Builders of small assembly machines need short linear actuators to push, clamp and place parts in stations with little room. We sell machine components through industrial dealers. We want a set of two like compact double-acting air cylinders, each with its own speed adjustment for both directions and an electrical signal at both ends of travel. The dealer's customer sets the speeds by hand, locks them, and swaps air fittings or signal devices without opening the cylinder.

The cylinder is bolted rigidly to the machine. The machine's own guide carries the weight of the load. The work is indoors, on filtered, unlubricated air from a five-port valve. Nobody will grease the cylinder after delivery.

| Need, for each cylinder | Target or limit |
|---|---|
| Bore and stroke | 20 mm and 50 mm |
| Air pressure | 0.1 to 1.0 MPa; proof 1.5 MPa |
| Thrust at 0.5 MPa, before friction | 157 N out, 118 N in |
| Moving load, stopped by the cylinder | 2.7 kg at 200 mm/s, 1.15 kg at 300 mm/s, 0.37 kg at 500 mm/s |
| Side force at the rod tip, fully out | 4 N |
| Life | 5 million strokes |
| Cross-section, fittings aside | at most 40 x 40 mm |
| Length over body and rod, retracted, fittings aside | at most 110 mm |
| Air fittings | on one face, standing out at most 30 mm |
| Mass with fittings and signal devices | at most 300 g |
| Mounting | four fixings on a 25.5 mm square: M5 screws right through, or M6 x 1 threads at either end |
| Air connections | M5 x 0.8 ports; 4 mm outside diameter tube |
| Rod end | M8 x 1.25 male |
| Signals | two-wire, 24 V DC, 40 mA at most; three-way plug with 1.57 mm pins |
| Volume | 5,000 sets of two a year |

## Design

**What the load asks of the stops**

The bore gives 314 mm² going out, so 157 N at 0.5 MPa. The rod takes area from the return. A 12 mm rod leaves 201 mm² and 101 N, which is too little. An M8 end needs a shoulder, so the rod is a nominal 10 mm, ground to 9.94 mm: 237 mm² and 118 N.

The three load cases are one case in energy. With about 0.065 kg of rod and piston added, 2.7 kg at 200 mm/s, 1.15 kg at 300 mm/s and 0.37 kg at 500 mm/s each carry about 0.055 J. The cylinder must absorb that at each end, 5 million times, on a rigid mount.

At proof pressure, with the piston against its front stop, the front closure holds 314 mm² x 1.5 MPa = 471 N.

**Stopping without growing longer**

An air cushion needs a spear and a pocket at each end. Even 8 mm an end would take the 98 mm length to 114 mm, over the limit. Bare metal stops take no length, but they give so little that the blow becomes a sharp force. I put a polyurethane ring in each face of the piston, 1.5 mm thick and 0.7 mm proud.

Peak force is T + √(T² + 2Ek). With T = 314 N at 1 MPa, E = 55 N mm and an estimated ring stiffness of 7.3 kN/mm, it is about 1.26 kN. The stiffness is still to be tested. Four slots in each ring let air reach the whole piston face when it starts back.

**One block instead of a tube and two heads**

A tube with separate heads and tie rods would fit in 40 mm square, but it adds a rear joint and seal. A single block, blind at the rear, needs only one closure. It is 36 mm square and 79.5 mm long, in 6063-T6. The mounting holes run through its corners.

Extrusion suits 10,000 bodies a year because the switch grooves come with the section. Cutting eight undercut grooves in solid bar would mean a slotting cutter run down each one. The die leaves two grooves on every face. Each length is then sawn, bored, ported, honed and hard anodised.

The rear wall is 4 mm, reduced to 2.8 mm by a recess in the rear face. As a clamped plate at proof pressure it sees 0.75 x 1.5 x (10/2.8)² = 14 MPa. The repeated stop is the harder case for it: coming in, about 1.16 kN on a ring 13 mm across bends the wall's edge at 1.5 x 1160/π x (1 − (6.5/10)²)/2.8² = 41 MPa, before any notch effect.

**The front closure is also the bearing**

A turned 6061-T6 collar sits on a step in a 22 mm seat, and a standard circlip holds it. A screwed collar would need a fine thread and a way to lock it. The circlip groove offers π/4 x (23² − 22²) = 35 mm², less the ring's 25 degree gap, so 1.26 kN bears at 38 MPa.

The rod runs directly in the hard-anodised collar, on a land each side of its seal. The piston is the second support. At full extension the 4 N side force acts 71 mm ahead of the front land, with the piston's rear land 21 mm behind it. The collar sees about 18 N, or 0.5 MPa on a land 10 mm across and 3.8 mm long. A separate bush would add a piece for very little load.

**Piston, rod and signal**

The piston is turned 6061-T6 and carries a bonded ring magnet and one double-acting seal. The aluminium wall lets the field reach switches in the grooves, so nothing electrical enters the pressure space.

The rod is 304 stainless, ground and polished. Its 6 mm spigot is sealed with anaerobic compound and riveted into the piston's countersink. A screw joint would need locking. The rivet head has π/4 x (8.4² − 6²) = 27 mm² of bearing, so even the whole 1.26 kN gives 46 MPa.

**Metering the air that leaves**

Throttling the supply lets a light load jump, so I throttle the exhaust. Needles built into the body would tie the adjustment to it. An elbow controller on each M5 port can be replaced by the customer and turns the tube along the body.

Inside, a cup seal lets incoming air past and shuts against outgoing air, which must then pass a needle in a 2 mm orifice. At four turns the gap is π/4 x (2² − 1.91²) = 0.28 mm². I estimate 190 mm/s out and 140 mm/s in there, to be tested. That is the locked setting for the full load. The needle has eight turns of 0.35 mm and cannot be unscrewed from its cap.

The stud, valve seat and 8 mm hexagon are one brass piece, so tightening torque crosses no joint. Stem, cap, needle, knob and lock nut are all turned from bar. The elbow is moulded acetal with two slides. It snaps over the stem and swivels on two O-rings.

**Bought parts, tubes and leads**

Seals, O-rings, circlip, magnet, M8 nut, push-in cartridges, switches and plugs are bought. The tube is 4 x 2.5 mm polyurethane. Both switches sit on the port face with their leads leaving between the controllers, then tied beside the rear one or along its tube; the right front lead is looped and tied to itself. No lead moves with the rod.

**Building and servicing it**

1. Rivet the rod to the piston, then fit magnet, seal and bumpers.
2. Grease the bore, rod and seals for life, then feed the piston in through a tapered guide. Relief ramps in the bore keep its seal off the front airway's edge.
3. Slide the sealed collar over a sleeve on the rod and spring in the circlip.
4. Build each controller: needle into cap, both into the stem, roll the rim, then fit lock nut and knob. Add the seals from the stud end and snap on the elbow.
5. Screw the controllers in, set the switches, and fit tubes, leads and plugs.

The circlip gives access to the seals and bumpers. Controllers and switches come off from outside.

**Check against the brief**

| Target | Verdict |
|---|---|
| Bore 20, stroke 50 mm | Met, touch to touch; the rings let the rod go a few hundredths of a millimetre further under pressure |
| Pressure and proof | To be tested |
| Thrust | Met: 157 N out, 118 N in |
| Moving loads | About 0.055 J in each case; stops to be tested |
| Speeds up to 500 mm/s | To be tested |
| 4 N side force | Not shown yet: 0.5 MPa at the collar and 0.4 MPa at the piston's rear land; wear of both to be tested |
| 5 million strokes | To be tested |
| Cross-section | Met: 36 x 36 mm |
| Length | Met: 98 mm |
| Fittings | Met: 26.8 mm with the needle fully open |
| Mass | Met by estimate: 495 g for the two, so 248 g each |
| Mounting, ports, tube, rod end | Met in size; the M6 threads are cut in a 5.4 mm through hole, so they are only 0.3 mm deep and their strength is to be tested |
| Signals | Met: two-wire switches, 24 V DC, 40 mA, on the stated plug |
| Volume | Met by the chosen processes: 10,000 cylinders a year |

The trade-offs are mine. Full load and top speed do not go together, and only the locked needle enforces that. It cannot on the first stroke after the air is dumped, when there is no exhaust to meter. The machine needs a soft-start valve for that, which the buyer has still to be asked about. The end position shifts slightly with pressure. The rod is free to turn. The places to watch in the life test are the 2.8 mm rear wall, the 1.0 mm web between front bumper and magnet, and the stem's thread relief under the spanner. Before release, fatigue at the notches of wall and web has to be worked out, and the relief's stress under 1.5 N m with the stud's pull.

design.py (build123d, millimetres) builds the pieces and their assembly, and ends with product, the parts list, where each made piece names the folder of its shop programs. Its other words: bodies: what moves as one, the first standing still; joins: how the copies of a body hold; joints: a tree, each at 0 in the pose drawn; stops: copies that meet at the end of a range; cables: drawn only; order: each copy with the way it comes from, and how far; show: about six seconds of the product at work; stands: false if it is held, hung or bolted down; mounted: what a wall, door or bench holds; part_of: the larger machine; yearly: how many are made in a year; spec: the ratings, loads, sizes and flows of such a product; drives: what moves each axis; tools: tool points with their payload. Part 1 of 2:

FILE: design.py
"""A pair of compact double-acting air cylinders, bore 20, stroke 50, each with two speed controllers and two switches."""
import math

from build123d import *


# ---- Body. Its front face is z = 0, the rod leaves toward +z, the ports face -x; depths count from the front face.
BORE, STROKE = 20, 50
SQUARE, CORNER_D, BODY_L = 36, 47, 79.5
GROOVE_D, GROOVE_PITCH, GROOVE_SUNK, GROOVE_MOUTH = 4.2, 11, 3.1, 3.1  # rail for 4 mm round switches
GROOVE_OUT, SECTION_R = SQUARE / 2 - GROOVE_SUNK, 0.4
HOLE_PITCH, HOLE_D = 25.5, 5.4  # passes an M5 screw
MOUNT_THREAD, MOUNT_PITCH, MOUNT_THREAD_L = 6, 1, 10  # M6 x 1 at both ends
CBORE_D, CBORE_DEPTH, CBORE_EDGE, THREAD_EDGE = 9, 7, 0.2, 0.3
MOUNT_HOLES = [(x * HOLE_PITCH / 2, y * HOLE_PITCH / 2) for x, y in ((-1, -1), (-1, 1), (1, 1), (1, -1))]
SEAT_D, SEAT_DEPTH, MOUTH_EDGE = 22, 5.1, 0.4
CLIP_GROOVE_D, CLIP_GROOVE_AT, CLIP_GROOVE_W = 23, 2, 1.15  # for a JIS B 2804 circlip of 22
LEAD_IN, LEAD_IN_L = 0.4, 0.9  # eases the seals into the bore
COLLAR_END, PISTON_L = 10, 15.5  # the piston's length is over its bumpers
FLOOR = COLLAR_END + STROKE + PISTON_L
RECESS_D, RECESS_DEPTH, RECESS_R, RECESS_EDGE = 19.5, 1.2, 0.5, 0.2
PORT_THREAD, PORT_PITCH = 5, 0.8  # M5 x 0.8 air ports
PORT_THREAD_L, PORT_DEPTH, PORT_CORE = 5.2, 6.5, PORT_THREAD - PORT_PITCH
PORTS = (8, BODY_L - 5.5)
AIRWAY_D, AIRWAY_OFFSETS = 1.6, (1.25, 0.65)  # from each port into the bore, clear of the seals
PORT_RELIEF_D, PORT_RELIEF_AT, PORT_RELIEF_L, PORT_RELIEF_RAMP = BORE + 0.8, 8.6, 1.5, 0.7  # the front airway opens into a relief wider than the piston seal, with 30 degree ramps
RUN_OUT_D, RUN_OUT_W = BORE + 0.4, 1.1  # the hone's run-out at the floor, beyond the piston's last land

# ---- Collar, in the body's frame
ROD_D, ROD_PLAY = 10, 0.06  # the collar's hard anodising takes 0.025 of the play
NOSE_D, NOSE_AT, NOSE_R = 13.4, 0.5, 0.5
COLLAR_FACE = CLIP_GROOVE_AT + CLIP_GROOVE_W
FLANGE_D, COLLAR_D = SEAT_D - 0.08, BORE - 0.08  # slip fits; the anodising of both pieces takes 0.05
COLLAR_RING_D, COLLAR_RING_AT, COLLAR_RING_W = 18.1, 6.3, 1.6  # for an O-ring 18 x 1.2
TAIL_D, TAIL_AT, TAIL_TAPER = 18.4, 8.4, 0.6  # lets the front port's air past
ROD_SEAL_D, ROD_SEAL_AT, ROD_SEAL_W, ROD_SEAL_L = 14, 4.6, 3.15, 2.8
EDGE, SMALL_EDGE = 0.3, 0.2

# ---- Piston and rod. The front bumper's face is z = 0.
PISTON_D = BORE - 0.1
BUMPER_D, BUMPER_BORE, BUMPER_T, BUMPER_PROUD = 15.5, 11, 1.5, 0.7  # a urethane ring in each face of the piston is the stop
BUMPER_FOOT_D, BUMPER_FACE_D = BUMPER_D + 0.8, BUMPER_D - 0.3  # its foot snaps into a dovetail; its face has room to bulge
BUMPER_SLOT_D, BUMPER_SLOTS = 1.2, 4  # let air onto the whole piston at the end of its travel
DOVETAIL_H, DOVETAIL_R = 0.6, 0.1  # at 45 degrees
DOVETAIL_D = BUMPER_D + 2 * DOVETAIL_H
PISTON_FRONT, PISTON_BACK, FRONT_SEAT, REAR_SEAT = -BUMPER_PROUD, BUMPER_PROUD - PISTON_L, -BUMPER_T, BUMPER_T - PISTON_L
MAGNET_ROOT, MAGNET_AT, MAGNET_W, MAGNET_D = 13, 2.5, 6, 19.4
PISTON_SEAL_ROOT, PISTON_SEAL_AT, PISTON_SEAL_W, PISTON_SEAL_L = 14, 9.7, 2.65, 2.2
SOCKET_DEPTH, SPIGOT_D, SPIGOT_PLAY = 9, 6, 0.03  # anaerobic sealant in the play makes the joint airtight
RIVET_D, RIVET_SUNK = 8.4, 0.5  # the spigot's solid end is riveted into the countersink, and stops the payload going out
RIVET_H = (RIVET_D - SPIGOT_D) / 2
ROD_OUT = 4.5  # shoulder before the body, retracted
SHOULDER = FLOOR - PISTON_L + ROD_OUT
ROD_THREAD, ROD_PITCH, ROD_END_L, TIP_EDGE = 8, 1.25, 14, 1  # M8 x 1.25 male rod end
ROD_RELIEF_D, ROD_RELIEF_W = 6.2, 2
SHOULDER_EDGE, SHOULDER_EDGE_L = 0.6, 1
FLATS, FLATS_L, FLATS_RAMP = 8, 4, 30  # the flats run out in ramps, which the rod seal rides up
RAMP_L = (ROD_D - FLATS) / 2 / math.tan(math.radians(FLATS_RAMP))
NUT_AF, NUT_H, NUT_OFF = 13, 5, 1
CLIP_T, CLIP_BACK_W, CLIP_BORE, CLIP_EYE_AT, CLIP_EYE_D, CLIP_LUG_R, CLIP_EYE_ANGLE = 1, 2.5, 19.2, 9.4, 2, 1.9, 23.5

# ---- Speed controller. The port face is z = 0, the knob is toward +z; the needle is drawn shut.
GASKET_D, GASKET_BORE, GASKET_T, GASKET_FREE = 7.8, 4.4, 0.5, 0.65  # captive behind the thread
STUD_L, STUD_EDGE, STUD_RELIEF_D, STUD_RELIEF_W = 4, 0.5, 3.9, 1.2  # the short M5 stud of air fittings
STEM_FLANGE_D, STEM_FLANGE_TOP, STEM_FLANGE_LEAD = 7, 1.6, 0.6
BARREL_D, BARREL_L, BARREL_PLAY = 9.6, 9.3, 0.1  # the elbow's barrel swivels between the stem's flange and its hexagon
BARREL_MID = STEM_FLANGE_TOP + BARREL_PLAY + BARREL_L / 2
HEX_AF, HEX_L, HEX_AT = 8, 4.2, BARREL_MID + BARREL_L / 2 + BARREL_PLAY  # one piece with the stud, for the spanner's 1.5 N m
LOWER_BORE, UPPER_BORE, BORE_STEP, BORE_STEP_L = 7.2, 7.7, 6.9, 0.4  # stepped, so that no seal touches the air way on its way in
BARREL_MOUTH, BARREL_MOUTH_L = UPPER_BORE + 0.7, 0.55  # wider than the fitted O-ring
BEAD_D, BEAD_LAND, BEAD_L, CATCH_D, CATCH_W = 6.7, 0.15, 0.5, 6.5, 0.6  # the barrel's bead is pressed over the flange at 4.5 % of strain, and then bears 6 N of air
LOWER_LAND, UPPER_LAND = LOWER_BORE - 0.2, UPPER_BORE - 0.2
SWIVEL_RING_W, LOWER_RING_AT, UPPER_RING_AT = 1.3, 2.5, 9  # for O-rings 5.5 x 1 and 6 x 1
LOWER_RING_D, UPPER_RING_D = LOWER_BORE - 1.6, UPPER_BORE - 1.6  # a fifth of the cord is squeezed
ROOM_D, ROOMS, ROOM_WS = 5.6, (4.1, 7.2), (1.3, 1.5)  # the lower one is open to the cylinder, the upper one to the tube
CUP_ROOT, CUP_AT, CUP_W, BACKING_D = 4.8, ROOMS[0] + ROOM_WS[0], 1.4, LOWER_BORE - 0.3  # the land backs the lip to 0.15, and lets 3.3 mm2 of free flow past
CROSS_HOLES = [(z + d / 2 + 0.05, d) for z, d in zip(ROOMS, (1.1, 1.4))]  # height and diameter, at the foot of each room
STUD_BORE, ORIFICE_D, VALVE_SEAT, NEEDLE_BORE, SEAT_CONE = 1.9, 2, 7, 3.5, 0.45
NEEDLE_MOUTH, NEEDLE_MOUTH_L = NEEDLE_BORE + 0.8, 0.7  # wider than the fitted O-ring
NECK_D, NECK_L = 6.4, 1  # the stem's rim, rolled over the cap
STEM_TOP = HEX_AT + HEX_L + NECK_L
CAP_BORE, CAP_PLAY, CAP_L, CAP_CROWN_D, CAP_CONE_L = 5.4, 0.02, 2.8, 4.6, 0.6  # the cap carries the needle's thread, and is knurled under the rim
CAP_TOP = STEM_TOP + 0.1  # the lock nut bears on the cap
CAP_LEAD = 0.1  # with the thread's depth, a lead-in of 0.3 for the needle
CAP_D, CAP_FOOT, CAP_SHOULDER = CAP_BORE - CAP_PLAY, CAP_TOP - CAP_L, STEM_TOP - CAP_CONE_L
NEEDLE_THREAD, NEEDLE_PITCH, NEEDLE_TURNS = 3, 0.35, 8  # M3 x 0.35; the plunger under the cap keeps the needle from being lost
NEEDLE_LIFT = NEEDLE_PITCH * NEEDLE_TURNS
TAPER = [(1.2, 2.4), (1.8, 2), (1.91, 1.4), (1.97, 0.015)]  # diameters and depths under the seat: 0.28 mm2 open at four turns, 0.47 at five
SHANK_D = 2.5  # the cone from the taper up to it shuts
PLUNGER_D, PLUNGER_L, PLUNGER_TOP = NEEDLE_BORE - 0.1, 2.4, CAP_FOOT - NEEDLE_LIFT
NEEDLE_RING_D, NEEDLE_RING_W, NEEDLE_RING_AT = 1.9, 1.3, PLUNGER_TOP - 2  # for an O-ring 1.8 x 1
NEEDLE_RELIEF_D, NEEDLE_RELIEF_W = 2.5, 0.9
LOCK_D, LOCK_H, LOCK_EDGE, LOCK_RIBS = 8.6, 2.4, 0.4, 28
KNOB_D, KNOB_H, KNOB_EDGE, KNOB_RIBS = 5.2, 4.5, 0.4, 24
KNOB_AT = CAP_TOP + LOCK_H + 0.7  # the needle seats before its knob meets the lock nut
KNOB_BORE, KNOB_GRIP, KNOB_PIN_L, KNOB_BORE_L = 2, 0.03, 2.8, 3.2  # the pin is knurled
KNURL_DEPTH = 0.2

# ---- Elbow. The needle's axis is z, the branch runs along +x.
TUBE_D, TUBE_BORE = 4, 2.5  # push-in socket for 4 x 2.5 tube
BRANCH_ROOT_D, BRANCH_D, BRANCH_STEP, BRANCH_L = 7.4, 8.4, 8, 13
RIB_W, RIB_L, BRANCH_BLEND = 1.4, 6.4, 0.5
WAY_OFFSET = BORE_STEP + BORE_STEP_L + AIRWAY_D / 2 - BARREL_MID  # the air way opens above the cup seal's backing land
CHAMBER_D, CHAMBER_AT, TUBE_STOP, TUBE_SEAT_D = 3.4, 4.6, 6, TUBE_D + 0.3
TUBE_RING_D, TUBE_RING_AT, TUBE_RING_W = 5.6, 7, 1.4  # for an O-ring 4 x 1; a 30 degree cone leads into its gland
GUIDE_D, GUIDE_BORE, GUIDE_AT, GUIDE_GRIP = 6.3, 5.7, 9, 0.06  # 1 % of hoop strain, a tenth of what acetal yields at
BARB_H, BARB_L, BARB_W, BARBS, BARB_ROWS = 0.12, 0.9, 1.4, 6, (9.6, 11)  # two staggered rows of lanced barbs bed into the socket
BUTTON_STEM_D = 4.9
GUIDE_RIM, BUTTON_D, BUTTON_T, BUTTON_TRAVEL = 0.6, 9.2, 1, 0.9
BUTTON_TOP = BRANCH_L + GUIDE_RIM + BUTTON_TRAVEL + BUTTON_T

# ---- Switches and leads
SWITCH_D, SWITCH_L, SWITCH_RIDGE, SWITCH_TOP = 4, 22, 2.8, 2.7
SWITCH_SCREW, SWITCH_SCREW_L, SWITCH_SCREW_AT, SENSOR_AT, LAMP_AT = 2.5, 4, 2.5, 6, 17
SWITCH_LIFT = 0.14  # its screw pushes it out against the groove's lips
LEAD_D, CORE_D = 2.6, 0.9
PLUG_W, PLUG_H, PLUG_L, SHROUD_L, SHROUD_WALL, PLUG_POINT = 14.4, 6.8, 21, 10.5, 0.7, 1.8
PLUG_TAIL_W, PLUG_TAIL_H, PLUG_R, PLUG_SHOULDER = 11.6, 4.6, 0.5, 0.4
WINDOW_W, WINDOW_L, WINDOW_AT = 3, 4, 2.4
PIN_PITCH, PIN_D, PIN_TIP, PIN_END, WAY_D = 3.7, 1.57, 2.5, 17, 2.4
SLEEVE_D, SLEEVE_BORE, SLEEVE_L = 3.4, 2.7, 12
MARKER_BORE, MARKER_WALL, MARKER_L, MARKER_FOLD, MARKER_DROP = 3.6, 0.5, 4.5, 1, 4  # a flattened sleeve that hangs on its lead
TIE_W, TIE_T, TIE_HEAD = 2, 0.7, 3.2

STANDS = {"left": Pos(0, 0, 0), "right": Pos(76.5, 6.5, 0) * Rot(0, 0, 6)}
ROD_AT = {"left": 50, "right": 33}
ROD_SPIN, NUT_SPIN, CLIP_SPIN = {"left": -42, "right": 48}, {"left": -7, "right": 15}, {"left": 53, "right": 84}
ENDS = ("front", "rear")
UNITS = [(side, end) for side in STANDS for end in ENDS]
SWIVEL = dict(zip(UNITS, (11, 47, 86, 97)))  # forward from upright
HEX_SPIN = dict(zip(UNITS, (5, 0, 20, 0)))
TURNS_OPEN = 4  # 190 mm/s going out and 140 coming in, which the stops bear at the full payload
LOCK_ROOM = KNOB_AT + TURNS_OPEN * NEEDLE_PITCH - CAP_TOP - LOCK_H
LOCK_OFF = dict(zip(UNITS, (0, LOCK_ROOM, 0, 0)))
TUBE_WAYS = dict(zip(UNITS, (
    [(-24.5, 1.5, 46), (-25.5, -2.5, 54.5), (-27.5, -6.5, 60), (-30.5, -11, 63.5), (-34.5, -17, 66)],
    [(-25, 54, 33.5), (-26.5, 43, 37.5), (-28, 30, 41.5)],
    [(-26.5, -21, 21), (-30, -34, 26), (-35.5, -48, 36)],
    [(-25, 46, 14.5), (-28, 30, 11.5), (-33.5, 14, 7.5)])))
PLUG_WAYS = dict(zip(UNITS, (  # mouth, the way to its tail, the way to its pointed side
    ((-39.5, 17.5, 56.5), (0.5, 18, -8), (-5, 0, -11)),
    ((-41, 18.5, 33.5), (1, 21, 1), (-1.5, 0, -14)),
    ((-43, -17, 5), (-4, 18.5, 3), (13, 2.5, 2)),
    ((-26.5, -36, 6.5), (-5, 19, 4), (14, 5, 2.5)))))
MARKER_WAYS = dict(zip(UNITS, (  # middle, and the way that the lead runs
    ((-21.5, 44, 27), (-3, 8, 5)), ((-24, 36, 13), (-1, 0, 0)), ((-24, 55, 25), (-6.5, 8, -1)), ((-22, 39, 14.5), (-6.5, -6, 3)))))
SLEEVE_WAYS = dict(zip(UNITS, (
    ((-36, 49, 39), (-4.5, -12.5, 4)), ((-37.5, 50, 32.5), (-4, -12, 1)), ((-50, 10.5, 8.5), (8, -7, 0.5)), ((-33.5, -4.5, 9.5), (8, -9, 1)))))
LEAD_BENDS = dict(zip(UNITS, (  # the free runs between switch, marker and ties; the tied loops lie still, and are tighter than three diameters
    [[(-16, 35, 23.5), (-19, 39, 24)], [], [(-23, 57.5, 26), (-22.5, 59, 11.5), (-28, 64, 8.5), (-32, 68.5, 13.5)], [(-31, 59.5, 29.5)]],
    [[(-15, 41.5, 12.5), (-17.5, 37.5, 12.5)], [(-33.5, 39.5, 12.5), (-36, 51.5, 10), (-32.5, 63.5, 10.5), (-29.5, 67, 16)], [(-32, 59, 26.5)]],
    [[(-15.5, 39, 23.5), (-19, 47.5, 24)], [], [(-36.5, 64.5, 28), (-31.5, 66.5, 33), (-26.5, 67, 28)],
     [(-37.5, 63, 20), (-40.5, 51, 20.5), (-44.5, 40, 19.5), (-48.5, 30, 16), (-52.5, 25, 12.5), (-55.5, 19.5, 9)]],
    [[(-16, 46, 12.5), (-18, 43, 12.5)], [], [(-30, 26, 14), (-36.5, 22, 13.5), (-42, 19.5, 10.5), (-44, 15.5, 8), (-43, 10.5, 5.5), (-40, 5, 6.5)]])))
TUBE_TIES = {"left": (0.43, (0.4, 0, -1)), "right": (0.68, (0, 0, 1))}  # share of the rear tube's length, and the lead's side
ELBOW_TIE_AT, LOOP_TIE_AT = 10.5, (-31, 63, 23)


def half_section(points):
    """The face that is revolved about z, from (diameter, z) corners."""
    return Face(Wire.make_polygon([(d / 2, 0, z) for d, z in points]))


def groove(d, root, z, width):
    """Corners of a square groove from z upward, in a cylinder of diameter d."""
    return [(d, z), (root, z), (root, z + width), (d, z + width)]


PORT_RELIEF = [(BORE, PORT_RELIEF_RAMP - PORT_RELIEF_AT), (PORT_RELIEF_D, -PORT_RELIEF_AT),
               (PORT_RELIEF_D, -PORT_RELIEF_AT - PORT_RELIEF_L), (BORE, -PORT_RELIEF_AT - PORT_RELIEF_L - PORT_RELIEF_RAMP)]


def make_body():
    with BuildPart() as body:
        with BuildSketch() as section:  # the extruded section
            Rectangle(SQUARE, SQUARE)
            Circle(CORNER_D / 2, mode=Mode.INTERSECT)
            with PolarLocations(GROOVE_OUT, 4):
                with GridLocations(0, GROOVE_PITCH, 1, 2):
                    Circle(GROOVE_D / 2, mode=Mode.SUBTRACT)
                    Rectangle(SQUARE / 4, GROOVE_MOUTH, align=(Align.MIN, Align.CENTER), mode=Mode.SUBTRACT)
            fillet(section.vertices(), SECTION_R)
            with GridLocations(HOLE_PITCH, HOLE_PITCH, 2, 2):
                Circle(HOLE_D / 2, mode=Mode.SUBTRACT)
        extrude(amount=-BODY_L)
        revolve(half_section([  # collar seat, circlip groove and bore
            (0, 0), (SEAT_D + 2 * MOUTH_EDGE, 0), (SEAT_D, -MOUTH_EDGE), *groove(SEAT_D, CLIP_GROOVE_D, -CLIP_GROOVE_AT, -CLIP_GROOVE_W),
            (SEAT_D, -SEAT_DEPTH), (BORE + 2 * LEAD_IN, -SEAT_DEPTH), (BORE, -SEAT_DEPTH - LEAD_IN_L),
            *PORT_RELIEF, *groove(BORE, RUN_OUT_D, RUN_OUT_W - FLOOR, -RUN_OUT_W)[:-1], (0, -FLOOR)]), Axis.Z, mode=Mode.SUBTRACT)
        rear = Plane.XY.offset(-BODY_L).reverse()
        with Locations(Plane.XY, rear):
            with GridLocations(HOLE_PITCH, HOLE_PITCH, 2, 2):
                CounterBoreHole(MOUNT_THREAD / 2, CBORE_D / 2, CBORE_DEPTH, CBORE_DEPTH + MOUNT_THREAD_L)
                CounterSinkHole(CBORE_D / 2, CBORE_D / 2 + CBORE_EDGE, 1, 90)
        with Locations(Plane.XY.offset(-CBORE_DEPTH), rear.offset(-CBORE_DEPTH)):
            with GridLocations(HOLE_PITCH, HOLE_PITCH, 2, 2):
                CounterSinkHole(MOUNT_THREAD / 2, MOUNT_THREAD / 2 + THREAD_EDGE, 1, 90)
        with Locations(rear):
            Hole(RECESS_D / 2, RECESS_DEPTH)
        chamfer(body.edges(Select.LAST).group_by(Axis.Z)[0], RECESS_EDGE)
        fillet(body.edges().filter_by_position(Axis.Z, RECESS_DEPTH - BODY_L - 0.01, RECESS_DEPTH - BODY_L + 0.01), RECESS_R)
        for at, offset in zip(PORTS, AIRWAY_OFFSETS):
            with Locations(Plane((-SQUARE / 2, 0, -at), z_dir=(-1, 0, 0))):
                CounterBoreHole(PORT_CORE / 2, PORT_THREAD / 2, PORT_THREAD_L, PORT_DEPTH)
                CounterSinkHole(PORT_THREAD / 2, PORT_THREAD / 2 + SMALL_EDGE, 1, 90)
            with Locations(Plane((-SQUARE / 2, 0, -at - offset), z_dir=(-1, 0, 0))):
                Hole(AIRWAY_D / 2, (SQUARE - BORE) / 2 + 1)
    return body.part


def make_collar():
    with BuildPart() as collar:
        revolve(half_section([
            (0, -NOSE_AT), (NOSE_D - 2 * EDGE, -NOSE_AT), (NOSE_D, -NOSE_AT - EDGE), (NOSE_D, -COLLAR_FACE), (FLANGE_D, -COLLAR_FACE),
            (FLANGE_D, SMALL_EDGE - SEAT_DEPTH), (FLANGE_D - 2 * SMALL_EDGE, -SEAT_DEPTH), (COLLAR_D, -SEAT_DEPTH),
            *groove(COLLAR_D, COLLAR_RING_D, -COLLAR_RING_AT, -COLLAR_RING_W),
            (COLLAR_D, -TAIL_AT), (TAIL_D, -TAIL_AT - TAIL_TAPER), (TAIL_D, -COLLAR_END), (0, -COLLAR_END)]), Axis.Z)
        fillet(collar.edges().filter_by_position(Axis.Z, -COLLAR_FACE - 0.01, -COLLAR_FACE + 0.01).sort_by(SortBy.LENGTH)[0], NOSE_R)
        revolve(half_section([  # rod bearing and seal groove
            (0, -NOSE_AT), (ROD_D + 2 * EDGE, -NOSE_AT), (ROD_D, -NOSE_AT - EDGE), *groove(ROD_D, ROD_SEAL_D, -ROD_SEAL_AT, -ROD_SEAL_W),
            (ROD_D, EDGE - COLLAR_END), (ROD_D + 2 * EDGE, -COLLAR_END), (0, -COLLAR_END)]), Axis.Z, mode=Mode.SUBTRACT)
    return collar.part


FRONT_DOVETAIL = [(BUMPER_D, PISTON_FRONT), (BUMPER_D, FRONT_SEAT + DOVETAIL_H), (DOVETAIL_D, FRONT_SEAT)]
REAR_DOVETAIL = [(BUMPER_D, PISTON_BACK), (BUMPER_D, REAR_SEAT - DOVETAIL_H), (DOVETAIL_D, REAR_SEAT)]


def make_piston():
    with BuildPart() as piston:
        revolve(half_section([
            (0, PISTON_FRONT), (PISTON_D - 2 * EDGE, PISTON_FRONT), (PISTON_D, PISTON_FRONT - EDGE),
            *groove(PISTON_D, MAGNET_ROOT, -MAGNET_AT, -MAGNET_W), *groove(PISTON_D, PISTON_SEAL_ROOT, -PISTON_SEAL_AT, -PISTON_SEAL_W),
            (PISTON_D, PISTON_BACK + 2 * EDGE), (PISTON_D - 4 * EDGE, PISTON_BACK), (0, PISTON_BACK)]), Axis.Z)
        for face, seat, dovetail in ((PISTON_FRONT, FRONT_SEAT, FRONT_DOVETAIL), (PISTON_BACK, REAR_SEAT, REAR_DOVETAIL)):  # the bumpers' seats
            revolve(half_section([(0, face), *dovetail, (0, seat)]), Axis.Z, mode=Mode.SUBTRACT)
            fillet(piston.edges().filter_by_position(Axis.Z, seat - 0.01, seat + 0.01), DOVETAIL_R)
        revolve(half_section([  # socket for the rod, and the countersink that its spigot is riveted into
            (0, FRONT_SEAT), (ROD_D + 2 * EDGE, FRONT_SEAT), (ROD_D, FRONT_SEAT - EDGE), (ROD_D, -SOCKET_DEPTH), (SPIGOT_D + 2 * EDGE, -SOCKET_DEPTH), (SPIGOT_D, -SOCKET_DEPTH - EDGE),
            (SPIGOT_D, REAR_SEAT + RIVET_SUNK + RIVET_H), (RIVET_D + 2 * RIVET_SUNK, REAR_SEAT), (0, REAR_SEAT)]), Axis.Z, mode=Mode.SUBTRACT)
    return piston.part


def make_bumper():
    """Its foot is z = 0."""
    with BuildPart() as bumper:
        revolve(half_section([(BUMPER_BORE, 0), (BUMPER_FOOT_D, 0), (BUMPER_FOOT_D, (DOVETAIL_D - BUMPER_FOOT_D) / 2), (BUMPER_D, DOVETAIL_H),
                              (BUMPER_FACE_D, BUMPER_T), (BUMPER_BORE, BUMPER_T)]), Axis.Z)
        with Locations((0, 0, BUMPER_T)):
            with PolarLocations(BUMPER_D / 2, BUMPER_SLOTS, 180 / BUMPER_SLOTS):
                Cylinder(BUMPER_SLOT_D / 2, BUMPER_D / 2, rotation=(0, 90, 0), mode=Mode.SUBTRACT)
    return bumper.part


def make_rod(spigot_end=None):
    d, spigot, tip, end = ROD_D - ROD_PLAY, SPIGOT_D - SPIGOT_PLAY, SHOULDER + ROD_END_L, REAR_SEAT + RIVET_SUNK
    head = [(spigot, end + RIVET_H + SPIGOT_PLAY / 2), (RIVET_D, end), (spigot, end - SMALL_EDGE), (0, end - SMALL_EDGE)]
    with BuildPart() as rod:
        revolve(half_section([
            (0, tip), (ROD_THREAD - 2 * TIP_EDGE, tip), (ROD_THREAD, tip - TIP_EDGE), (ROD_THREAD, SHOULDER + ROD_RELIEF_W),
            (ROD_RELIEF_D, SHOULDER + ROD_RELIEF_W), (ROD_RELIEF_D, SHOULDER), (d - 2 * SHOULDER_EDGE, SHOULDER), (d, SHOULDER - SHOULDER_EDGE_L),
            (d, EDGE - SOCKET_DEPTH), (d - 2 * EDGE, -SOCKET_DEPTH), (spigot, -SOCKET_DEPTH), *(spigot_end or head)]), Axis.Z)
        with BuildSketch(Plane.YZ):  # spanner flats
            Polygon((FLATS / 2, SHOULDER), (FLATS / 2, SHOULDER - FLATS_L), (ROD_D / 2, SHOULDER - FLATS_L - RAMP_L), (ROD_D / 2, SHOULDER), align=None)
            mirror(about=Plane.YZ)
        extrude(amount=ROD_D / 2, both=True, mode=Mode.SUBTRACT)
    return rod.part


def hexagon_blank(af, z, height):
    """The turned outline that chamfers a hexagon's corners at 30 degrees."""
    corners = af / math.cos(math.radians(30)) + 0.2
    drop = (corners - af) / 2 * math.tan(math.radians(30))
    return [(af, z), (corners, z + drop), (corners, z + height - drop), (af, z + height)]


def make_rod_nut():
    with BuildPart() as nut:
        with BuildSketch():
            RegularPolygon(NUT_AF / 2, 6, major_radius=False, rotation=30)
        extrude(amount=NUT_H)
        revolve(half_section([(ROD_THREAD, 0), *hexagon_blank(NUT_AF - 0.1, 0, NUT_H), (ROD_THREAD + 1, NUT_H), (ROD_THREAD, NUT_H - 0.5)]), Axis.Z, mode=Mode.INTERSECT)
    return nut.part


def make_circlip():
    outer, half_gap = CLIP_GROOVE_D / 2, math.radians(CLIP_EYE_ANGLE - 11)
    eyes = PolarLocations(CLIP_EYE_AT, 2, -CLIP_EYE_ANGLE, 2 * CLIP_EYE_ANGLE, endpoint=True).locations
    with BuildPart() as clip:
        with BuildSketch():
            Circle(outer)
            with Locations((CLIP_BORE / 2 + CLIP_BACK_W - outer, 0)):
                Circle(CLIP_BORE / 2, mode=Mode.SUBTRACT)
            with Locations(*eyes):
                Circle(CLIP_LUG_R)
                Rectangle(CLIP_LUG_R, 2 * CLIP_LUG_R, align=(Align.MIN, Align.CENTER))
                Circle(CLIP_EYE_D / 2, mode=Mode.SUBTRACT)
            Polygon((0, 0), (SEAT_D, -SEAT_D * math.tan(half_gap)), (SEAT_D, SEAT_D * math.tan(half_gap)), align=None, mode=Mode.SUBTRACT)
        extrude(amount=CLIP_T)
    return clip.part


def make_magnet():
    with BuildPart() as magnet:
        with BuildSketch():
            Circle(MAGNET_D / 2)
            Circle(MAGNET_ROOT / 2, mode=Mode.SUBTRACT)
            Rectangle(MAGNET_D, 0.4, align=(Align.MIN, Align.CENTER), mode=Mode.SUBTRACT)  # slit, to open it over the land
        extrude(amount=0.1 - MAGNET_W)
    return magnet.part


def make_rod_seal():
    """A U-ring; its lips, toward -z, are drawn 0.2 into rod and groove."""
    with BuildPart() as seal:
        revolve(half_section([
            (ROD_D + 0.1, 0), (ROD_SEAL_D - 0.1, 0), (ROD_SEAL_D - 0.1, -1.3), (ROD_SEAL_D + 0.4, 0.3 - ROD_SEAL_L), (ROD_SEAL_D - 0.8, -ROD_SEAL_L),
            (ROD_D + 2.4, -1.4), (ROD_D + 1.6, -1.4), (ROD_D + 0.8, -ROD_SEAL_L), (ROD_D - 0.45, 0.3 - ROD_SEAL_L), (ROD_D + 0.1, -1.3)]), Axis.Z)
    return seal.part


def make_piston_seal():
    """Its crown is drawn 0.3 into the bore."""
    half = PISTON_SEAL_L / 2
    with BuildPart() as seal:
        revolve(half_section([(PISTON_SEAL_ROOT - 0.2, -half), (BORE - 2, -half), (BORE + 0.6, -0.25), (BORE + 0.6, 0.25), (BORE - 2, half), (PISTON_SEAL_ROOT - 0.2, half)]), Axis.Z)
    return seal.part


def make_o_ring(bore, cord):
    with BuildPart() as ring:
        Torus((bore + cord) / 2, cord / 2)
    return ring.part


def make_sleeve(d, bore, length):
    with BuildPart() as sleeve:
        Cylinder(d / 2, length)
        Hole(bore / 2)
    return sleeve.part


HEX_OUTLINE = hexagon_blank(HEX_AF - 0.1, HEX_AT, HEX_L)[2:]
NEEDLE_SOCKET = [(CAP_BORE, CAP_FOOT), (NEEDLE_MOUTH, CAP_FOOT), (NEEDLE_BORE, CAP_FOOT - NEEDLE_MOUTH_L), (NEEDLE_BORE, VALVE_SEAT + SEAT_CONE)]


def make_stem(rim=None):
    (lower, upper), upper_top = ROOMS, ROOMS[1] + ROOM_WS[1]
    rim = rim or [(NECK_D, CAP_SHOULDER + 0.1), (CAP_CROWN_D + NECK_D - CAP_BORE, STEM_TOP), (CAP_CROWN_D, STEM_TOP), (CAP_BORE, CAP_SHOULDER)]
    with BuildPart() as stem:
        with BuildSketch(Plane.XY.offset(-STUD_L)):
            RegularPolygon(HEX_AF / 2, 6, major_radius=False)
        extrude(amount=STUD_L + STEM_TOP + 1)
        revolve(half_section([
            (STUD_BORE, -STUD_L), (PORT_THREAD - 2 * STUD_EDGE, -STUD_L), (PORT_THREAD, STUD_EDGE - STUD_L), (PORT_THREAD, GASKET_T - STUD_RELIEF_W),
            (STUD_RELIEF_D, GASKET_T - STUD_RELIEF_W), (STUD_RELIEF_D, GASKET_T), (STEM_FLANGE_D - 2 * SMALL_EDGE, GASKET_T), (STEM_FLANGE_D, GASKET_T + STEM_FLANGE_LEAD),
            *groove(STEM_FLANGE_D, CATCH_D, STEM_FLANGE_TOP, CATCH_W), *groove(LOWER_LAND, LOWER_RING_D, LOWER_RING_AT, SWIVEL_RING_W), (LOWER_LAND, lower),
            (ROOM_D, lower), (ROOM_D, CUP_AT), (CUP_ROOT, CUP_AT), (CUP_ROOT, CUP_AT + CUP_W), (BACKING_D, CUP_AT + CUP_W),
            (BACKING_D, upper), (ROOM_D, upper), (ROOM_D, upper_top), (UPPER_LAND, upper_top), *groove(UPPER_LAND, UPPER_RING_D, UPPER_RING_AT, SWIVEL_RING_W),
            (UPPER_LAND, HEX_AT), (HEX_OUTLINE[0][0], HEX_AT), *HEX_OUTLINE, (NECK_D, HEX_AT + HEX_L), *rim,
            *NEEDLE_SOCKET, (ORIFICE_D, VALVE_SEAT), (ORIFICE_D, lower), (STUD_BORE, lower)]), Axis.Z, mode=Mode.INTERSECT)
        for z, d in CROSS_HOLES:
            with Locations(Plane((0, 0, z), z_dir=(1, 0, 0))):
                Hole(d / 2)
    return stem.part


def make_cap():
    with BuildPart() as cap:
        revolve(half_section([(0, CAP_FOOT), (CAP_D - 2 * SMALL_EDGE, CAP_FOOT), (CAP_D, CAP_FOOT + 2 * SMALL_EDGE), (CAP_D, CAP_SHOULDER),
                              (CAP_CROWN_D, STEM_TOP), (CAP_CROWN_D, CAP_TOP), (0, CAP_TOP)]), Axis.Z)
        with Locations(Plane.XY.offset(CAP_FOOT).reverse()):
            CounterSinkHole(NEEDLE_THREAD / 2, NEEDLE_THREAD / 2 + CAP_LEAD, CAP_L, 90)
    return cap.part


NEEDLE_POINT = [*((d, VALVE_SEAT - depth) for d, depth in TAPER), (SHANK_D, VALVE_SEAT + (SHANK_D - ORIFICE_D) / 2), (SHANK_D, PLUNGER_TOP - PLUNGER_L)]


def make_needle():
    pin, foot, top = KNOB_BORE + KNOB_GRIP, PLUNGER_TOP - PLUNGER_L, KNOB_AT + KNOB_PIN_L
    with BuildPart() as needle:
        revolve(half_section([
            (0, NEEDLE_POINT[0][1]), *NEEDLE_POINT, (PLUNGER_D, foot), *groove(PLUNGER_D, NEEDLE_RING_D, NEEDLE_RING_AT, NEEDLE_RING_W), (PLUNGER_D, PLUNGER_TOP),
            (NEEDLE_RELIEF_D, PLUNGER_TOP), (NEEDLE_RELIEF_D, PLUNGER_TOP + NEEDLE_RELIEF_W), (NEEDLE_THREAD, PLUNGER_TOP + NEEDLE_RELIEF_W),
            (NEEDLE_THREAD, KNOB_AT - SMALL_EDGE), (NEEDLE_THREAD - 2 * SMALL_EDGE, KNOB_AT), (pin, KNOB_AT),
            (pin, top - SMALL_EDGE), (pin - 2 * SMALL_EDGE, top), (0, top)]), Axis.Z)
    return needle.part


def knurled(d, ribs):
    """The corners of a straight knurl's section."""
    radii = [d / 2, d / 2 - KNURL_DEPTH] * ribs
    return [Vector(r, 0, 0).rotate(Axis.Z, 180 * k / ribs) for k, r in enumerate(radii)]


def chamfered(d, height, edge):
    return half_section([(0, 0), (d - 2 * edge, 0), (d + 2 * edge, 2 * edge), (d + 2 * edge, height - 2 * edge), (d - 2 * edge, height), (0, height)])


def make_lock_nut():
    with BuildPart() as nut:
        with BuildSketch():
            Polygon(*knurled(LOCK_D, LOCK_RIBS), align=None)
        extrude(amount=LOCK_H)
        revolve(chamfered(LOCK_D, LOCK_H, LOCK_EDGE), Axis.Z, mode=Mode.INTERSECT)
        with Locations(Plane.XY.reverse(), Plane.XY.offset(LOCK_H)):
            CounterSinkHole(NEEDLE_THREAD / 2, NEEDLE_THREAD / 2 + SMALL_EDGE, LOCK_H, 90)
    return nut.part


def make_knob():
    with BuildPart() as knob:
        with BuildSketch():
            Polygon(*knurled(KNOB_D, KNOB_RIBS), align=None)
        extrude(amount=KNOB_H)
        revolve(chamfered(KNOB_D, KNOB_H, KNOB_EDGE), Axis.Z, mode=Mode.INTERSECT)
        with Locations(Plane.XY.reverse()):
            CounterSinkHole(KNOB_BORE / 2, KNOB_BORE / 2 + SMALL_EDGE, KNOB_BORE_L, 90)
    return knob.part


def along_x(points):
    """The face that is revolved about x, from (diameter, x) corners."""
    return Face(Wire.make_polygon([(x, d / 2, 0) for d, x in points]))


SOCKET = [(0, CHAMBER_AT), (CHAMBER_D, CHAMBER_AT), (CHAMBER_D, TUBE_STOP), (TUBE_SEAT_D, TUBE_STOP), (TUBE_SEAT_D, TUBE_RING_AT), (TUBE_RING_D, TUBE_RING_AT),
          (TUBE_RING_D, TUBE_RING_AT + TUBE_RING_W), (GUIDE_D, GUIDE_AT), (GUIDE_D, BRANCH_L - EDGE), (GUIDE_D + 2 * EDGE, BRANCH_L), (0, BRANCH_L)]
BARREL = [(0, -BARREL_L / 2), (BEAD_D, -BARREL_L / 2), (BEAD_D, BEAD_LAND - BARREL_L / 2), (LOWER_BORE, BEAD_L - BARREL_L / 2), (LOWER_BORE, BORE_STEP - BARREL_MID),
          (UPPER_BORE, BORE_STEP + BORE_STEP_L - BARREL_MID), (UPPER_BORE, BARREL_L / 2 - BARREL_MOUTH_L), (BARREL_MOUTH, BARREL_L / 2), (0, BARREL_L / 2)]


def make_elbow(cored=True):
    with BuildPart() as elbow:
        Cylinder(BARREL_D / 2, BARREL_L)
        revolve(along_x([(0, 0), (BRANCH_ROOT_D, 0), (BRANCH_ROOT_D, BRANCH_STEP), (BRANCH_D, GUIDE_AT), (BRANCH_D, BRANCH_L), (0, BRANCH_L)]), Axis.X)
        fillet(elbow.edges().filter_by(GeomType.BSPLINE), BRANCH_BLEND)
        with BuildSketch():  # a gusset on each side of the branch
            Polygon((0, -BRANCH_D / 2), (RIB_L - 1, -BRANCH_D / 2), (RIB_L, 0.5 - BRANCH_ROOT_D / 2),
                    (RIB_L, BRANCH_ROOT_D / 2 - 0.5), (RIB_L - 1, BRANCH_D / 2), (0, BRANCH_D / 2), align=None)
        extrude(amount=RIB_W / 2, both=True)
        if cored:
            revolve(half_section(BARREL), Axis.Z, mode=Mode.SUBTRACT)
            revolve(along_x(SOCKET), Axis.X, mode=Mode.SUBTRACT)
            with Locations(Plane((TUBE_RING_AT, 0, WAY_OFFSET), z_dir=(1, 0, 0))):
                Hole(AIRWAY_D / 2, TUBE_RING_AT)
    return elbow.part


def make_cup_seal():
    """The check valve: air from the tube folds its lip, air from the cylinder spreads it."""
    top = CUP_W - 0.05
    with BuildPart() as seal:
        revolve(half_section([(CUP_ROOT - 0.2, top), (BACKING_D - 0.1, top), (LOWER_BORE + 0.3, 0.3), (LOWER_BORE - 0.4, 0.1),
                              (ROOM_D + 0.4, 0.75), (ROOM_D, 0.75), (ROOM_D - 0.1, 0.05), (CUP_ROOT - 0.2, 0.05)]), Axis.Z)
    return seal.part


def make_guide():
    """Its tapered nose leads it in and closes the O-ring's gland."""
    d, nose, rim = GUIDE_D + GUIDE_GRIP, TUBE_RING_AT + TUBE_RING_W, BRANCH_L + GUIDE_RIM
    with BuildPart() as guide:
        revolve(along_x([(TUBE_SEAT_D, nose), (TUBE_RING_D - 0.1, nose), (d, GUIDE_AT + SMALL_EDGE), (d, BRANCH_L), (BRANCH_D, BRANCH_L), (BRANCH_D, rim), (BUTTON_STEM_D + 0.1, rim),
                         (BUTTON_STEM_D + 0.1, BRANCH_L), (GUIDE_BORE, BRANCH_L), (GUIDE_BORE, GUIDE_AT + EDGE), (TUBE_SEAT_D, nose + EDGE)]), Axis.X)
        for row, x in enumerate(BARB_ROWS):
            with BuildSketch(*[Plane.XY.rotated((360 * (k + row / 2) / BARBS, 0, 0)) for k in range(BARBS)]):
                with Locations((x, GUIDE_D / 2)):
                    Polygon((0, -0.15), (BARB_L, -0.15), (BARB_L, BARB_H), align=None)
            extrude(amount=BARB_W / 2, both=True)
        revolve(along_x([(GUIDE_D + 2 * BARB_H, GUIDE_AT), (BRANCH_D, GUIDE_AT), (BRANCH_D, BRANCH_L - EDGE), (GUIDE_D + 2 * BARB_H, BRANCH_L - EDGE)]), Axis.X, mode=Mode.SUBTRACT)
    return guide.part


def make_gripper():
    """A toothed cone that bites 0.1 into the tube."""
    with BuildPart() as gripper:
        revolve(along_x([(TUBE_D - 0.2, GUIDE_AT + 0.8), (TUBE_D + 0.1, GUIDE_AT + 0.65), (GUIDE_BORE, GUIDE_AT + 1.5), (GUIDE_BORE, GUIDE_AT + 3.2),
                         (GUIDE_BORE - 0.3, GUIDE_AT + 3.2), (GUIDE_BORE - 0.3, GUIDE_AT + 1.7)]), Axis.X)
        with Locations(*[Rot(60 * k, 0, 0) * Pos(GUIDE_AT + 1, 0, 0) for k in range(3)]):
            Box(2, 5, 0.3, mode=Mode.SUBTRACT)
    return gripper.part


def make_button():
    under = BUTTON_TOP - BUTTON_T
    with BuildPart() as button:
        revolve(along_x([(TUBE_D + 0.1, GUIDE_AT + 1.3), (BUTTON_STEM_D, GUIDE_AT + 2), (BUTTON_STEM_D, BRANCH_L - 0.6), (GUIDE_BORE - 0.2, BRANCH_L), (BUTTON_STEM_D, BRANCH_L),
                         (BUTTON_STEM_D, under), (BUTTON_D, under), (BUTTON_D, BUTTON_TOP - SMALL_EDGE), (BUTTON_D - 2 * SMALL_EDGE, BUTTON_TOP),
                         (TUBE_D + 0.7, BUTTON_TOP), (TUBE_D + 0.1, BUTTON_TOP - EDGE)]), Axis.X)
    return button.part


def port(end):
    """The controller's frame in its cylinder's stand; x is up."""
    return Plane((-SQUARE / 2, PORTS[ENDS.index(end)], SQUARE / 2), x_dir=(0, 0, 1), z_dir=(-1, 0, 0)).location


def elbow_at(unit):
    return port(unit[1]) * Pos(0, 0, BARREL_MID) * Rot(0, 0, -SWIVEL[unit])


def tube_path(unit):
    """The tube's middle line in its stand."""
    foot, mouth = ((elbow_at(unit) * Pos(x, 0, 0)).position for x in (TUBE_STOP, BUTTON_TOP + 1))
    points = [mouth, *map(Vector, TUBE_WAYS[unit])]
    return Wire([Edge.make_line(foot, mouth), Edge.make_spline(points, [mouth - foot, points[-1] - points[-2]])])


def make_tube(unit):
    path = tube_path(unit)
    with BuildPart() as tube:
        with BuildSketch(Plane(path @ 0, z_dir=path % 0)):
            Circle(TUBE_D / 2)
            Circle(TUBE_BORE / 2, mode=Mode.SUBTRACT)
        sweep(path=path)
    return tube.part


def make_switch_board():
    """The potted strip with its magnetoresistive sensor and output transistor; x runs from the switch's tip to its lead."""
    with BuildPart() as board:
        with Locations((SENSOR_AT - 1.5, 0, 0)):
            Box(SWITCH_L - SENSOR_AT, 3, 0.5, align=(Align.MIN, Align.CENTER, Align.CENTER))
        with Locations((SENSOR_AT, 0, -0.6), (SENSOR_AT + 6, 0, 0.6)):
            Box(2, 1.3, 0.7)
    return board.part


def make_switch_lamp():
    with BuildPart() as lamp:
        with Locations((LAMP_AT, 0, 0.25)):
            Box(2, 1.4, SWITCH_TOP - 0.25, align=(Align.CENTER, Align.CENTER, Align.MIN))
            Box(3, 2, 0.8, align=(Align.CENTER, Align.CENTER, Align.MIN))
    return lamp.part


def make_switch():
    potted = [make_switch_board(), make_switch_lamp()]
    with BuildPart() as switch:
        with BuildSketch(Plane.YZ):
            Circle(SWITCH_D / 2)
            Rectangle(SWITCH_RIDGE, SWITCH_TOP, align=(Align.CENTER, Align.MIN))
        extrude(amount=SWITCH_L)
        with Locations((SWITCH_SCREW_AT, 0, 0)):
            Hole(SWITCH_SCREW / 2)
        add(potted, mode=Mode.SUBTRACT)
    return switch.part


def make_switch_screw():
    with BuildPart() as screw:
        revolve(half_section([(0, 0), (SWITCH_SCREW, 0), (SWITCH_SCREW, EDGE - SWITCH_SCREW_L), (SWITCH_SCREW - 2 * EDGE, -SWITCH_SCREW_L), (0, -SWITCH_SCREW_L)]), Axis.Z)
        with BuildSketch():
            RegularPolygon(1.3 / 2, 6, major_radius=False)
        extrude(amount=-1.2, mode=Mode.SUBTRACT)
    return screw.part


def keyed(w, h):
    """A plug's section, pointed toward +x."""
    return Face(Wire.make_polygon([(-w / 2, -h / 2), (w / 2 - PLUG_POINT, -h / 2), (w / 2, -h / 7), (w / 2, h / 7), (w / 2 - PLUG_POINT, h / 2), (-w / 2, h / 2)]))

def make_plug():
    """The mouth is z = 0, the wires enter at z = PLUG_L."""
    with BuildPart() as plug:
        extrude(keyed(PLUG_W, PLUG_H), SHROUD_L, dir=(0, 0, 1))
        fillet(plug.edges().filter_by(Axis.Z), PLUG_R)
        chamfer(plug.edges().group_by(Axis.Z)[-1], PLUG_SHOULDER)
        with BuildSketch(Plane.XY.offset(SHROUD_L)):
            RectangleRounded(PLUG_TAIL_W, PLUG_TAIL_H, PLUG_R)
        extrude(amount=PLUG_L - SHROUD_L)
        extrude(keyed(PLUG_W - 2 * SHROUD_WALL, PLUG_H - 2 * SHROUD_WALL), SHROUD_L - SHROUD_WALL, dir=(0, 0, 1), mode=Mode.SUBTRACT)
        with Locations((0, 0, WINDOW_AT + WINDOW_L / 2)):  # latch windows
            Box(WINDOW_W, PLUG_H, WINDOW_L, mode=Mode.SUBTRACT)
        with Locations((0, 0, PLUG_L)):
            with GridLocations(PIN_PITCH, 0, 3, 1):
                CounterBoreHole(PIN_D / 2, WAY_D / 2, PLUG_L - SHROUD_L - 2, PLUG_L - SHROUD_L + 1)
    return plug.part


def make_pin():
    with BuildPart() as pin:
        revolve(half_section([(0, PIN_TIP), (PIN_D / 2, PIN_TIP), (PIN_D, PIN_TIP + 0.8), (PIN_D, SHROUD_L + 2), (WAY_D, SHROUD_L + 2),
                              (WAY_D, SHROUD_L + 3), (PIN_D, SHROUD_L + 3), (PIN_D, PIN_END), (0, PIN_END)]), Axis.Z)
    return pin.part


def make_marker():
    with BuildPart() as marker:
        with BuildSketch():
            for wall, mode in ((MARKER_WALL, Mode.ADD), (0, Mode.SUBTRACT)):
                r, fold = MARKER_BORE / 2 + wall, MARKER_FOLD / 2 + wall
                lean = Vector(0, 1).rotate(Axis.Z, math.degrees(math.asin((r - fold) / MARKER_DROP)))
                with BuildLine():
                    flank = Line(lean * r, lean * fold - Vector(MARKER_DROP, 0))
                    other = mirror(flank, Plane.XZ).edge()
                    ThreePointArc(flank @ 0, (r, 0), other @ 0)
                    ThreePointArc(flank @ 1, (-MARKER_DROP - fold, 0), other @ 1)
                make_face(mode=mode)
        extrude(amount=MARKER_L / 2, both=True)
    return marker.part


def beside(d, leads):
    """Where leads lie side by side against a diameter d."""
    step = 2 * math.degrees(math.asin(LEAD_D / (d + LEAD_D)))
    return [Rot(0, 0, step * (k - (leads - 1) / 2)) * Pos((d + LEAD_D) / 2, 0, 0) for k in range(leads)]


def bundle(d, leads, over):
    """The outline round a diameter d and the leads beside it."""
    middles = [(0, 0), *((p.position.X, p.position.Y) for p in beside(d, leads))]
    radii = [d / 2 + over] + [LEAD_D / 2 + over] * leads
    with BuildSketch() as outline:
        corners = []
        for k, (middle, r) in enumerate(zip(middles, radii)):
            with Locations(middle):
                Circle(r)
            after, r_after = middles[(k + 1) % len(radii)], radii[(k + 1) % len(radii)]
            span = Vector(after) - Vector(middle)
            out = span.normalized().rotate(Axis.Z, -math.degrees(math.acos((r - r_after) / span.length)))
            corners += [Vector(middle) + out * r, Vector(after) + out * r_after]
        Polygon(*corners, align=None)
    return outline.sketch


def make_tie(d, leads=1):
    outer, inner = bundle(d, leads, TIE_T), bundle(d, leads, 0)
    with BuildPart() as tie:
        extrude(outer, TIE_W / 2, both=True)
        with Locations((0, -d / 2 - TIE_HEAD / 2, 0)):  # the head, with the tail cut off in it
            Box(TIE_HEAD, TIE_HEAD, TIE_HEAD)
            with Locations((0, -TIE_HEAD / 2, 0)):
                Box(2 * TIE_T, 1, TIE_W + 0.2, mode=Mode.SUBTRACT)
        extrude(inner, TIE_HEAD, both=True, mode=Mode.SUBTRACT)
    return tie.part


# ---- Places
def barrel_at(side):
    return STANDS[side] * Pos(0, 0, SQUARE / 2) * Rot(90, 0, 0)


def piston_at(side):
    return barrel_at(side) * Pos(0, 0, PISTON_L - FLOOR + ROD_AT[side])


def stem_at(unit):
    return STANDS[unit[0]] * port(unit[1])


def needle_at(unit):
    return stem_at(unit) * Pos(0, 0, TURNS_OPEN * NEEDLE_PITCH)


def branch_at(unit):
    return STANDS[unit[0]] * elbow_at(unit)


def switch_at(end):
    """In its stand: the sensor lies over the magnet at that end of the stroke, and the lead points to the middle."""
    way = 1 if end == "front" else -1
    magnet = COLLAR_END + MAGNET_AT + MAGNET_W / 2 + (0 if end == "front" else STROKE)
    return Plane((-GROOVE_OUT - SWITCH_LIFT, magnet - way * SENSOR_AT, (SQUARE + way * GROOVE_PITCH) / 2), x_dir=(0, way, 0), z_dir=(-1, 0, 0)).location


def aimed(at, z, x=(0.3, 0.2, 1)):
    """A frame at a point, with its z along one way and its x toward another."""
    z, x = Vector(z).normalized(), Vector(x)
    return Plane(at, x_dir=x - z * x.dot(z), z_dir=z).location


def plug_at(unit):
    return aimed(*PLUG_WAYS[unit])


def tube_tie_at(side):
    path, (share, toward) = tube_path((side, "rear")), TUBE_TIES[side]
    return aimed(path @ share, path % share, toward)


ELBOW_TIE = elbow_at(("left", "rear")) * aimed((ELBOW_TIE_AT, 0, 0), (1, 0, 0), (0, -0.5, 1))
LOOP_TIE = aimed(LOOP_TIE_AT, (-1, 0, 0), (0, 1, 0))


if __name__ == "__main__":
    body, collar, piston, rod, rod_nut, circlip = make_body(), make_collar(), make_piston(), make_rod(), make_rod_nut(), make_circlip()
    magnet, bumper, rod_seal, piston_seal, collar_ring = make_magnet(), make_bumper(), make_rod_seal(), make_piston_seal(), make_o_ring(18, 1.2)
    stem, cap, needle, lock_nut, knob, elbow = make_stem(), make_cap(), make_needle(), make_lock_nut(), make_knob(), make_elbow()
    cup_seal, swivel_ring, upper_ring, needle_ring, tube_ring = make_cup_seal(), make_o_ring(5.5, 1), make_o_ring(6, 1), make_o_ring(1.8, 1), make_o_ring(4, 1)
    gasket, guide, gripper, button = make_sleeve(GASKET_D, GASKET_BORE, GASKET_FREE), make_guide(), make_gripper(), make_button()
    switch, switch_board, switch_lamp, switch_screw, plug, pin = make_switch(), make_switch_board(), make_switch_lamp(), make_switch_screw(), make_plug(), make_pin()
    marker, sleeve, tube_tie = make_marker(), make_sleeve(SLEEVE_D, SLEEVE_BORE, SLEEVE_L), make_tie(TUBE_D)
    screw_top = SWITCH_SCREW_L - SWITCH_LIFT - math.sqrt(GROOVE_D ** 2 - (SWITCH_SCREW - 2 * EDGE) ** 2) / 2
    assembly = Compound(children=[
        *[barrel_at(s) * body for s in STANDS],  # Body
        *[barrel_at(s) * collar for s in STANDS],  # Collar
        *[barrel_at(s) * Pos(0, 0, -ROD_SEAL_AT) * rod_seal for s in STANDS],  # Rod seal
        *[barrel_at(s) * Pos(0, 0, -COLLAR_RING_AT - COLLAR_RING_W / 2) * collar_ring for s in STANDS],  # Collar ring
        *[barrel_at(s) * Pos(0, 0, -COLLAR_FACE) * Rot(0, 0, CLIP_SPIN[s]) * circlip for s in STANDS],  # Circlip
        *[piston_at(s) * piston for s in STANDS],  # Piston
        *[piston_at(s) * seat * bumper for s in STANDS for seat in (Pos(0, 0, FRONT_SEAT), Pos(0, 0, REAR_SEAT) * Rot(180, 0, 0))],  # Bumper
        *[piston_at(s) * Pos(0, 0, -MAGNET_AT) * magnet for s in STANDS],  # Magnet
        *[piston_at(s) * Pos(0, 0, -PISTON_SEAL_AT - PISTON_SEAL_W / 2) * piston_seal for s in STANDS],  # Piston seal
        *[piston_at(s) * Rot(0, 0, ROD_SPIN[s]) * rod for s in STANDS],  # Rod
        *[piston_at(s) * Pos(0, 0, SHOULDER + NUT_OFF) * Rot(0, 0, NUT_SPIN[s]) * rod_nut for s in STANDS],  # Rod nut
        *[stem_at(u) * Pos(0, 0, GASKET_T / 2) * gasket for u in UNITS],  # Port gasket
        *[stem_at(u) * Rot(0, 0, HEX_SPIN[u]) * stem for u in UNITS],  # Stem
        *[stem_at(u) * Pos(0, 0, LOWER_RING_AT + SWIVEL_RING_W / 2) * swivel_ring for u in UNITS],  # Swivel ring
        *[stem_at(u) * Pos(0, 0, UPPER_RING_AT + SWIVEL_RING_W / 2) * upper_ring for u in UNITS],  # Upper swivel ring
        *[stem_at(u) * Pos(0, 0, CUP_AT) * cup_seal for u in UNITS],  # Cup seal
        *[stem_at(u) * cap for u in UNITS],  # Cap
        *[needle_at(u) * needle for u in UNITS],  # Needle
        *[needle_at(u) * Pos(0, 0, NEEDLE_RING_AT + NEEDLE_RING_W / 2) * needle_ring for u in UNITS],  # Needle ring
        *[needle_at(u) * Pos(0, 0, KNOB_AT) * knob for u in UNITS],  # Knob
        *[stem_at(u) * Pos(0, 0, CAP_TOP + LOCK_OFF[u]) * lock_nut for u in UNITS],  # Lock nut
        *[branch_at(u) * elbow for u in UNITS],  # Elbow
        *[branch_at(u) * Pos(TUBE_RING_AT + TUBE_RING_W / 2, 0, 0) * Rot(0, 90, 0) * tube_ring for u in UNITS],  # Tube ring
        *[branch_at(u) * guide for u in UNITS],  # Tube guide
        *[branch_at(u) * gripper for u in UNITS],  # Gripper
        *[branch_at(u) * button for u in UNITS],  # Release button
        STANDS["left"] * make_tube(UNITS[0]),  # Left front tube-1
        STANDS["left"] * make_tube(UNITS[1]),  # Left rear tube-1
        STANDS["right"] * make_tube(UNITS[2]),  # Right front tube-1
        STANDS["right"] * make_tube(UNITS[3]),  # Right rear tube-1
        *[STANDS[s] * switch_at(e) * switch for s, e in UNITS],  # Switch
        *[STANDS[s] * switch_at(e) * switch_board for s, e in UNITS],  # Switch board
        *[STANDS[s] * switch_at(e) * switch_lamp for s, e in UNITS],  # Switch lamp
        *[STANDS[s] * switch_at(e) * Pos(SWITCH_SCREW_AT, 0, screw_top) * switch_screw for s, e in UNITS],  # Switch screw
        *[STANDS[u[0]] * plug_at(u) * plug for u in UNITS],  # Plug
        *[STANDS[u[0]] * plug_at(u) * Pos(x, 0, 0) * pin for u in UNITS for x in (PIN_PITCH, -PIN_PITCH)],  # Plug pin
        *[STANDS[u[0]] * aimed(*MARKER_WAYS[u]) * marker for u in UNITS],  # Lead marker
        *[STANDS[u[0]] * aimed(*SLEEVE_WAYS[u]) * sleeve for u in UNITS],  # Core sleeve
        *[STANDS[s] * tube_tie_at(s) * tube_tie for s in STANDS],  # Tube tie
        STANDS["left"] * ELBOW_TIE * make_tie(BRANCH_D, 2),  # Elbow tie-1
        STANDS["right"] * LOOP_TIE * make_tie(LEAD_D),  # Loop tie-1
    ])


# ---- The product
def spot(place, at=(0, 0, 0)):
    return [round(v, 3) for v in (place * Pos(*at)).position]


def way(place, along=(0, 0, 1)):
    return [round(v, 5) for v in (place * Pos(*along)).position - place.position]


def thread(male, d, pitch, start, end):
    return {"male": male, "d": d, "pitch": pitch, "from": list(start), "to": list(end)}


def cable(side, d, finish, points):
    """Points in a stand; a frame in a point's place also gives the way there, and a (body, frame) what carries it."""
    carriers = [p[0] if isinstance(p, tuple) and isinstance(p[0], str) else "barrels" for p in points]
    points = [p if carrier == "barrels" else p[1] for p, carrier in zip(points, carriers)]
    spots = [p.position if isinstance(p, Location) else Vector(p) for p in points]
    through = []
    for k, p in enumerate(points):
        steps = [b - a for a, b in zip(spots[max(k - 1, 0):k + 1], spots[max(k - 1, 0) + 1:k + 2])]
        along = Vector(way(p)) if isinstance(p, Location) else sum((step.normalized() for step in steps), Vector()).normalized()
        through.append([carriers[k], spot(STANDS[side], spots[k]), way(STANDS[side], along)])
    return {"d": d, "finish": finish, "through": through}


def passing(frame, length):
    return [frame * Pos(0, 0, -length / 2), frame * Pos(0, 0, length / 2)]


def lead_holds(unit):
    """The places that hold a lead, from its switch on: the switch's tail, its marker, and the ties."""
    side, end = unit
    elbow = f"{side} rear elbow"
    tail, marker = [switch_at(end) * Pos(SWITCH_L, 0, 0) * Rot(0, 90, 0)], passing(aimed(*MARKER_WAYS[unit]), MARKER_L)
    on_tube = tube_tie_at(side) * beside(TUBE_D, 1)[0]
    on_elbow = [[(elbow, ELBOW_TIE * place)] for place in beside(BRANCH_D, 2)]
    return [tail, *{
        ("left", "front"): [marker, [(elbow, on_tube * Rot(180, 0, 0))], on_elbow[0]],
        ("left", "rear"): [marker, on_elbow[1]],
        ("right", "front"): [marker, [LOOP_TIE], [LOOP_TIE * beside(LEAD_D, 1)[0]]],
        ("right", "rear"): [marker, [(elbow, on_tube)]]}[unit]]


def wiring(unit):
    """The grey lead, and its cores on to their pins: the brown one through its sleeve, the blue one past it."""
    lead = [point for hold, run in zip(lead_holds(unit), LEAD_BENDS[unit]) for point in hold + run]
    brown, blue = ([plug_at(unit) * Pos(x, 0, z) * Rot(180, 0, 0) for z in (PLUG_L, PIN_END)] for x in (PIN_PITCH, -PIN_PITCH))
    middle, along = SLEEVE_WAYS[unit]
    sleeve = aimed(middle, along, blue[0].position - Vector(middle))
    return [cable(unit[0], LEAD_D, "#b9b4a8 plastic", lead),
            cable(unit[0], CORE_D, "brown plastic", [lead[-1], *passing(sleeve, SLEEVE_L), *brown]),
            cable(unit[0], CORE_D, "blue plastic", [lead[-1], spot(sleeve, (SLEEVE_D / 2 + CORE_D, 0, -SLEEVE_L / 2)), *blue])]


BRASS = {"material": "brass C360", "finish": "nickel"}
RUBBER = {"material": "rubber NBR", "finish": "black rubber"}
PUSH_IN, SWITCH, PLUG = "push-in cartridge for 4 mm tube", "solid-state cylinder switch D-M9B, 2-wire, 24 V DC 40 mA", "3-way plug with 1.57 mm crimp pins, 250 V 5 A"
TUBES = [f"{side.capitalize()} {end} tube" for side, end in UNITS]
pieces = {
    "Body": {"folder": "body", "material": "aluminium 6063-T6", "finish": "anodised aluminium"},
    "Collar": {"folder": "collar", "material": "aluminium 6061-T6", "finish": "aluminium"},
    "Piston": {"folder": "piston", "material": "aluminium 6061-T6", "finish": "aluminium"},
    "Bumper": {"folder": "bumper", "material": "TPU", "finish": "#d9c58a plastic"},  # polyurethane of 90 Shore A
    "Rod": {"folder": "rod", "material": "stainless steel 304", "finish": "stainless steel", "set": True},
    "Stem": {"folder": "stem", "material": "brass CW617N", "finish": "nickel", "set": True},
    "Cap": {"folder": "cap", **BRASS},
    "Needle": {"folder": "needle", **BRASS},
    "Knob": {"folder": "knob", **BRASS},
    "Lock nut": {"folder": "lock_nut", **BRASS},
    "Elbow": {"folder": "elbow", "material": "acetal (POM)", "finish": "black plastic"},
    "Rod nut": {"bought": "thin nut JIS B 1181 type 3 M8", "material": "steel", "finish": "nickel"},
    "Circlip": {"bought": "internal circlip JIS B 2804 22", "material": "spring steel", "finish": "blackened steel", "flexible": True},
    "Magnet": {"bought": "slit ring magnet 19.4 x 13 x 5.9, rubber-bonded ferrite", **RUBBER, "grams": 3.5},
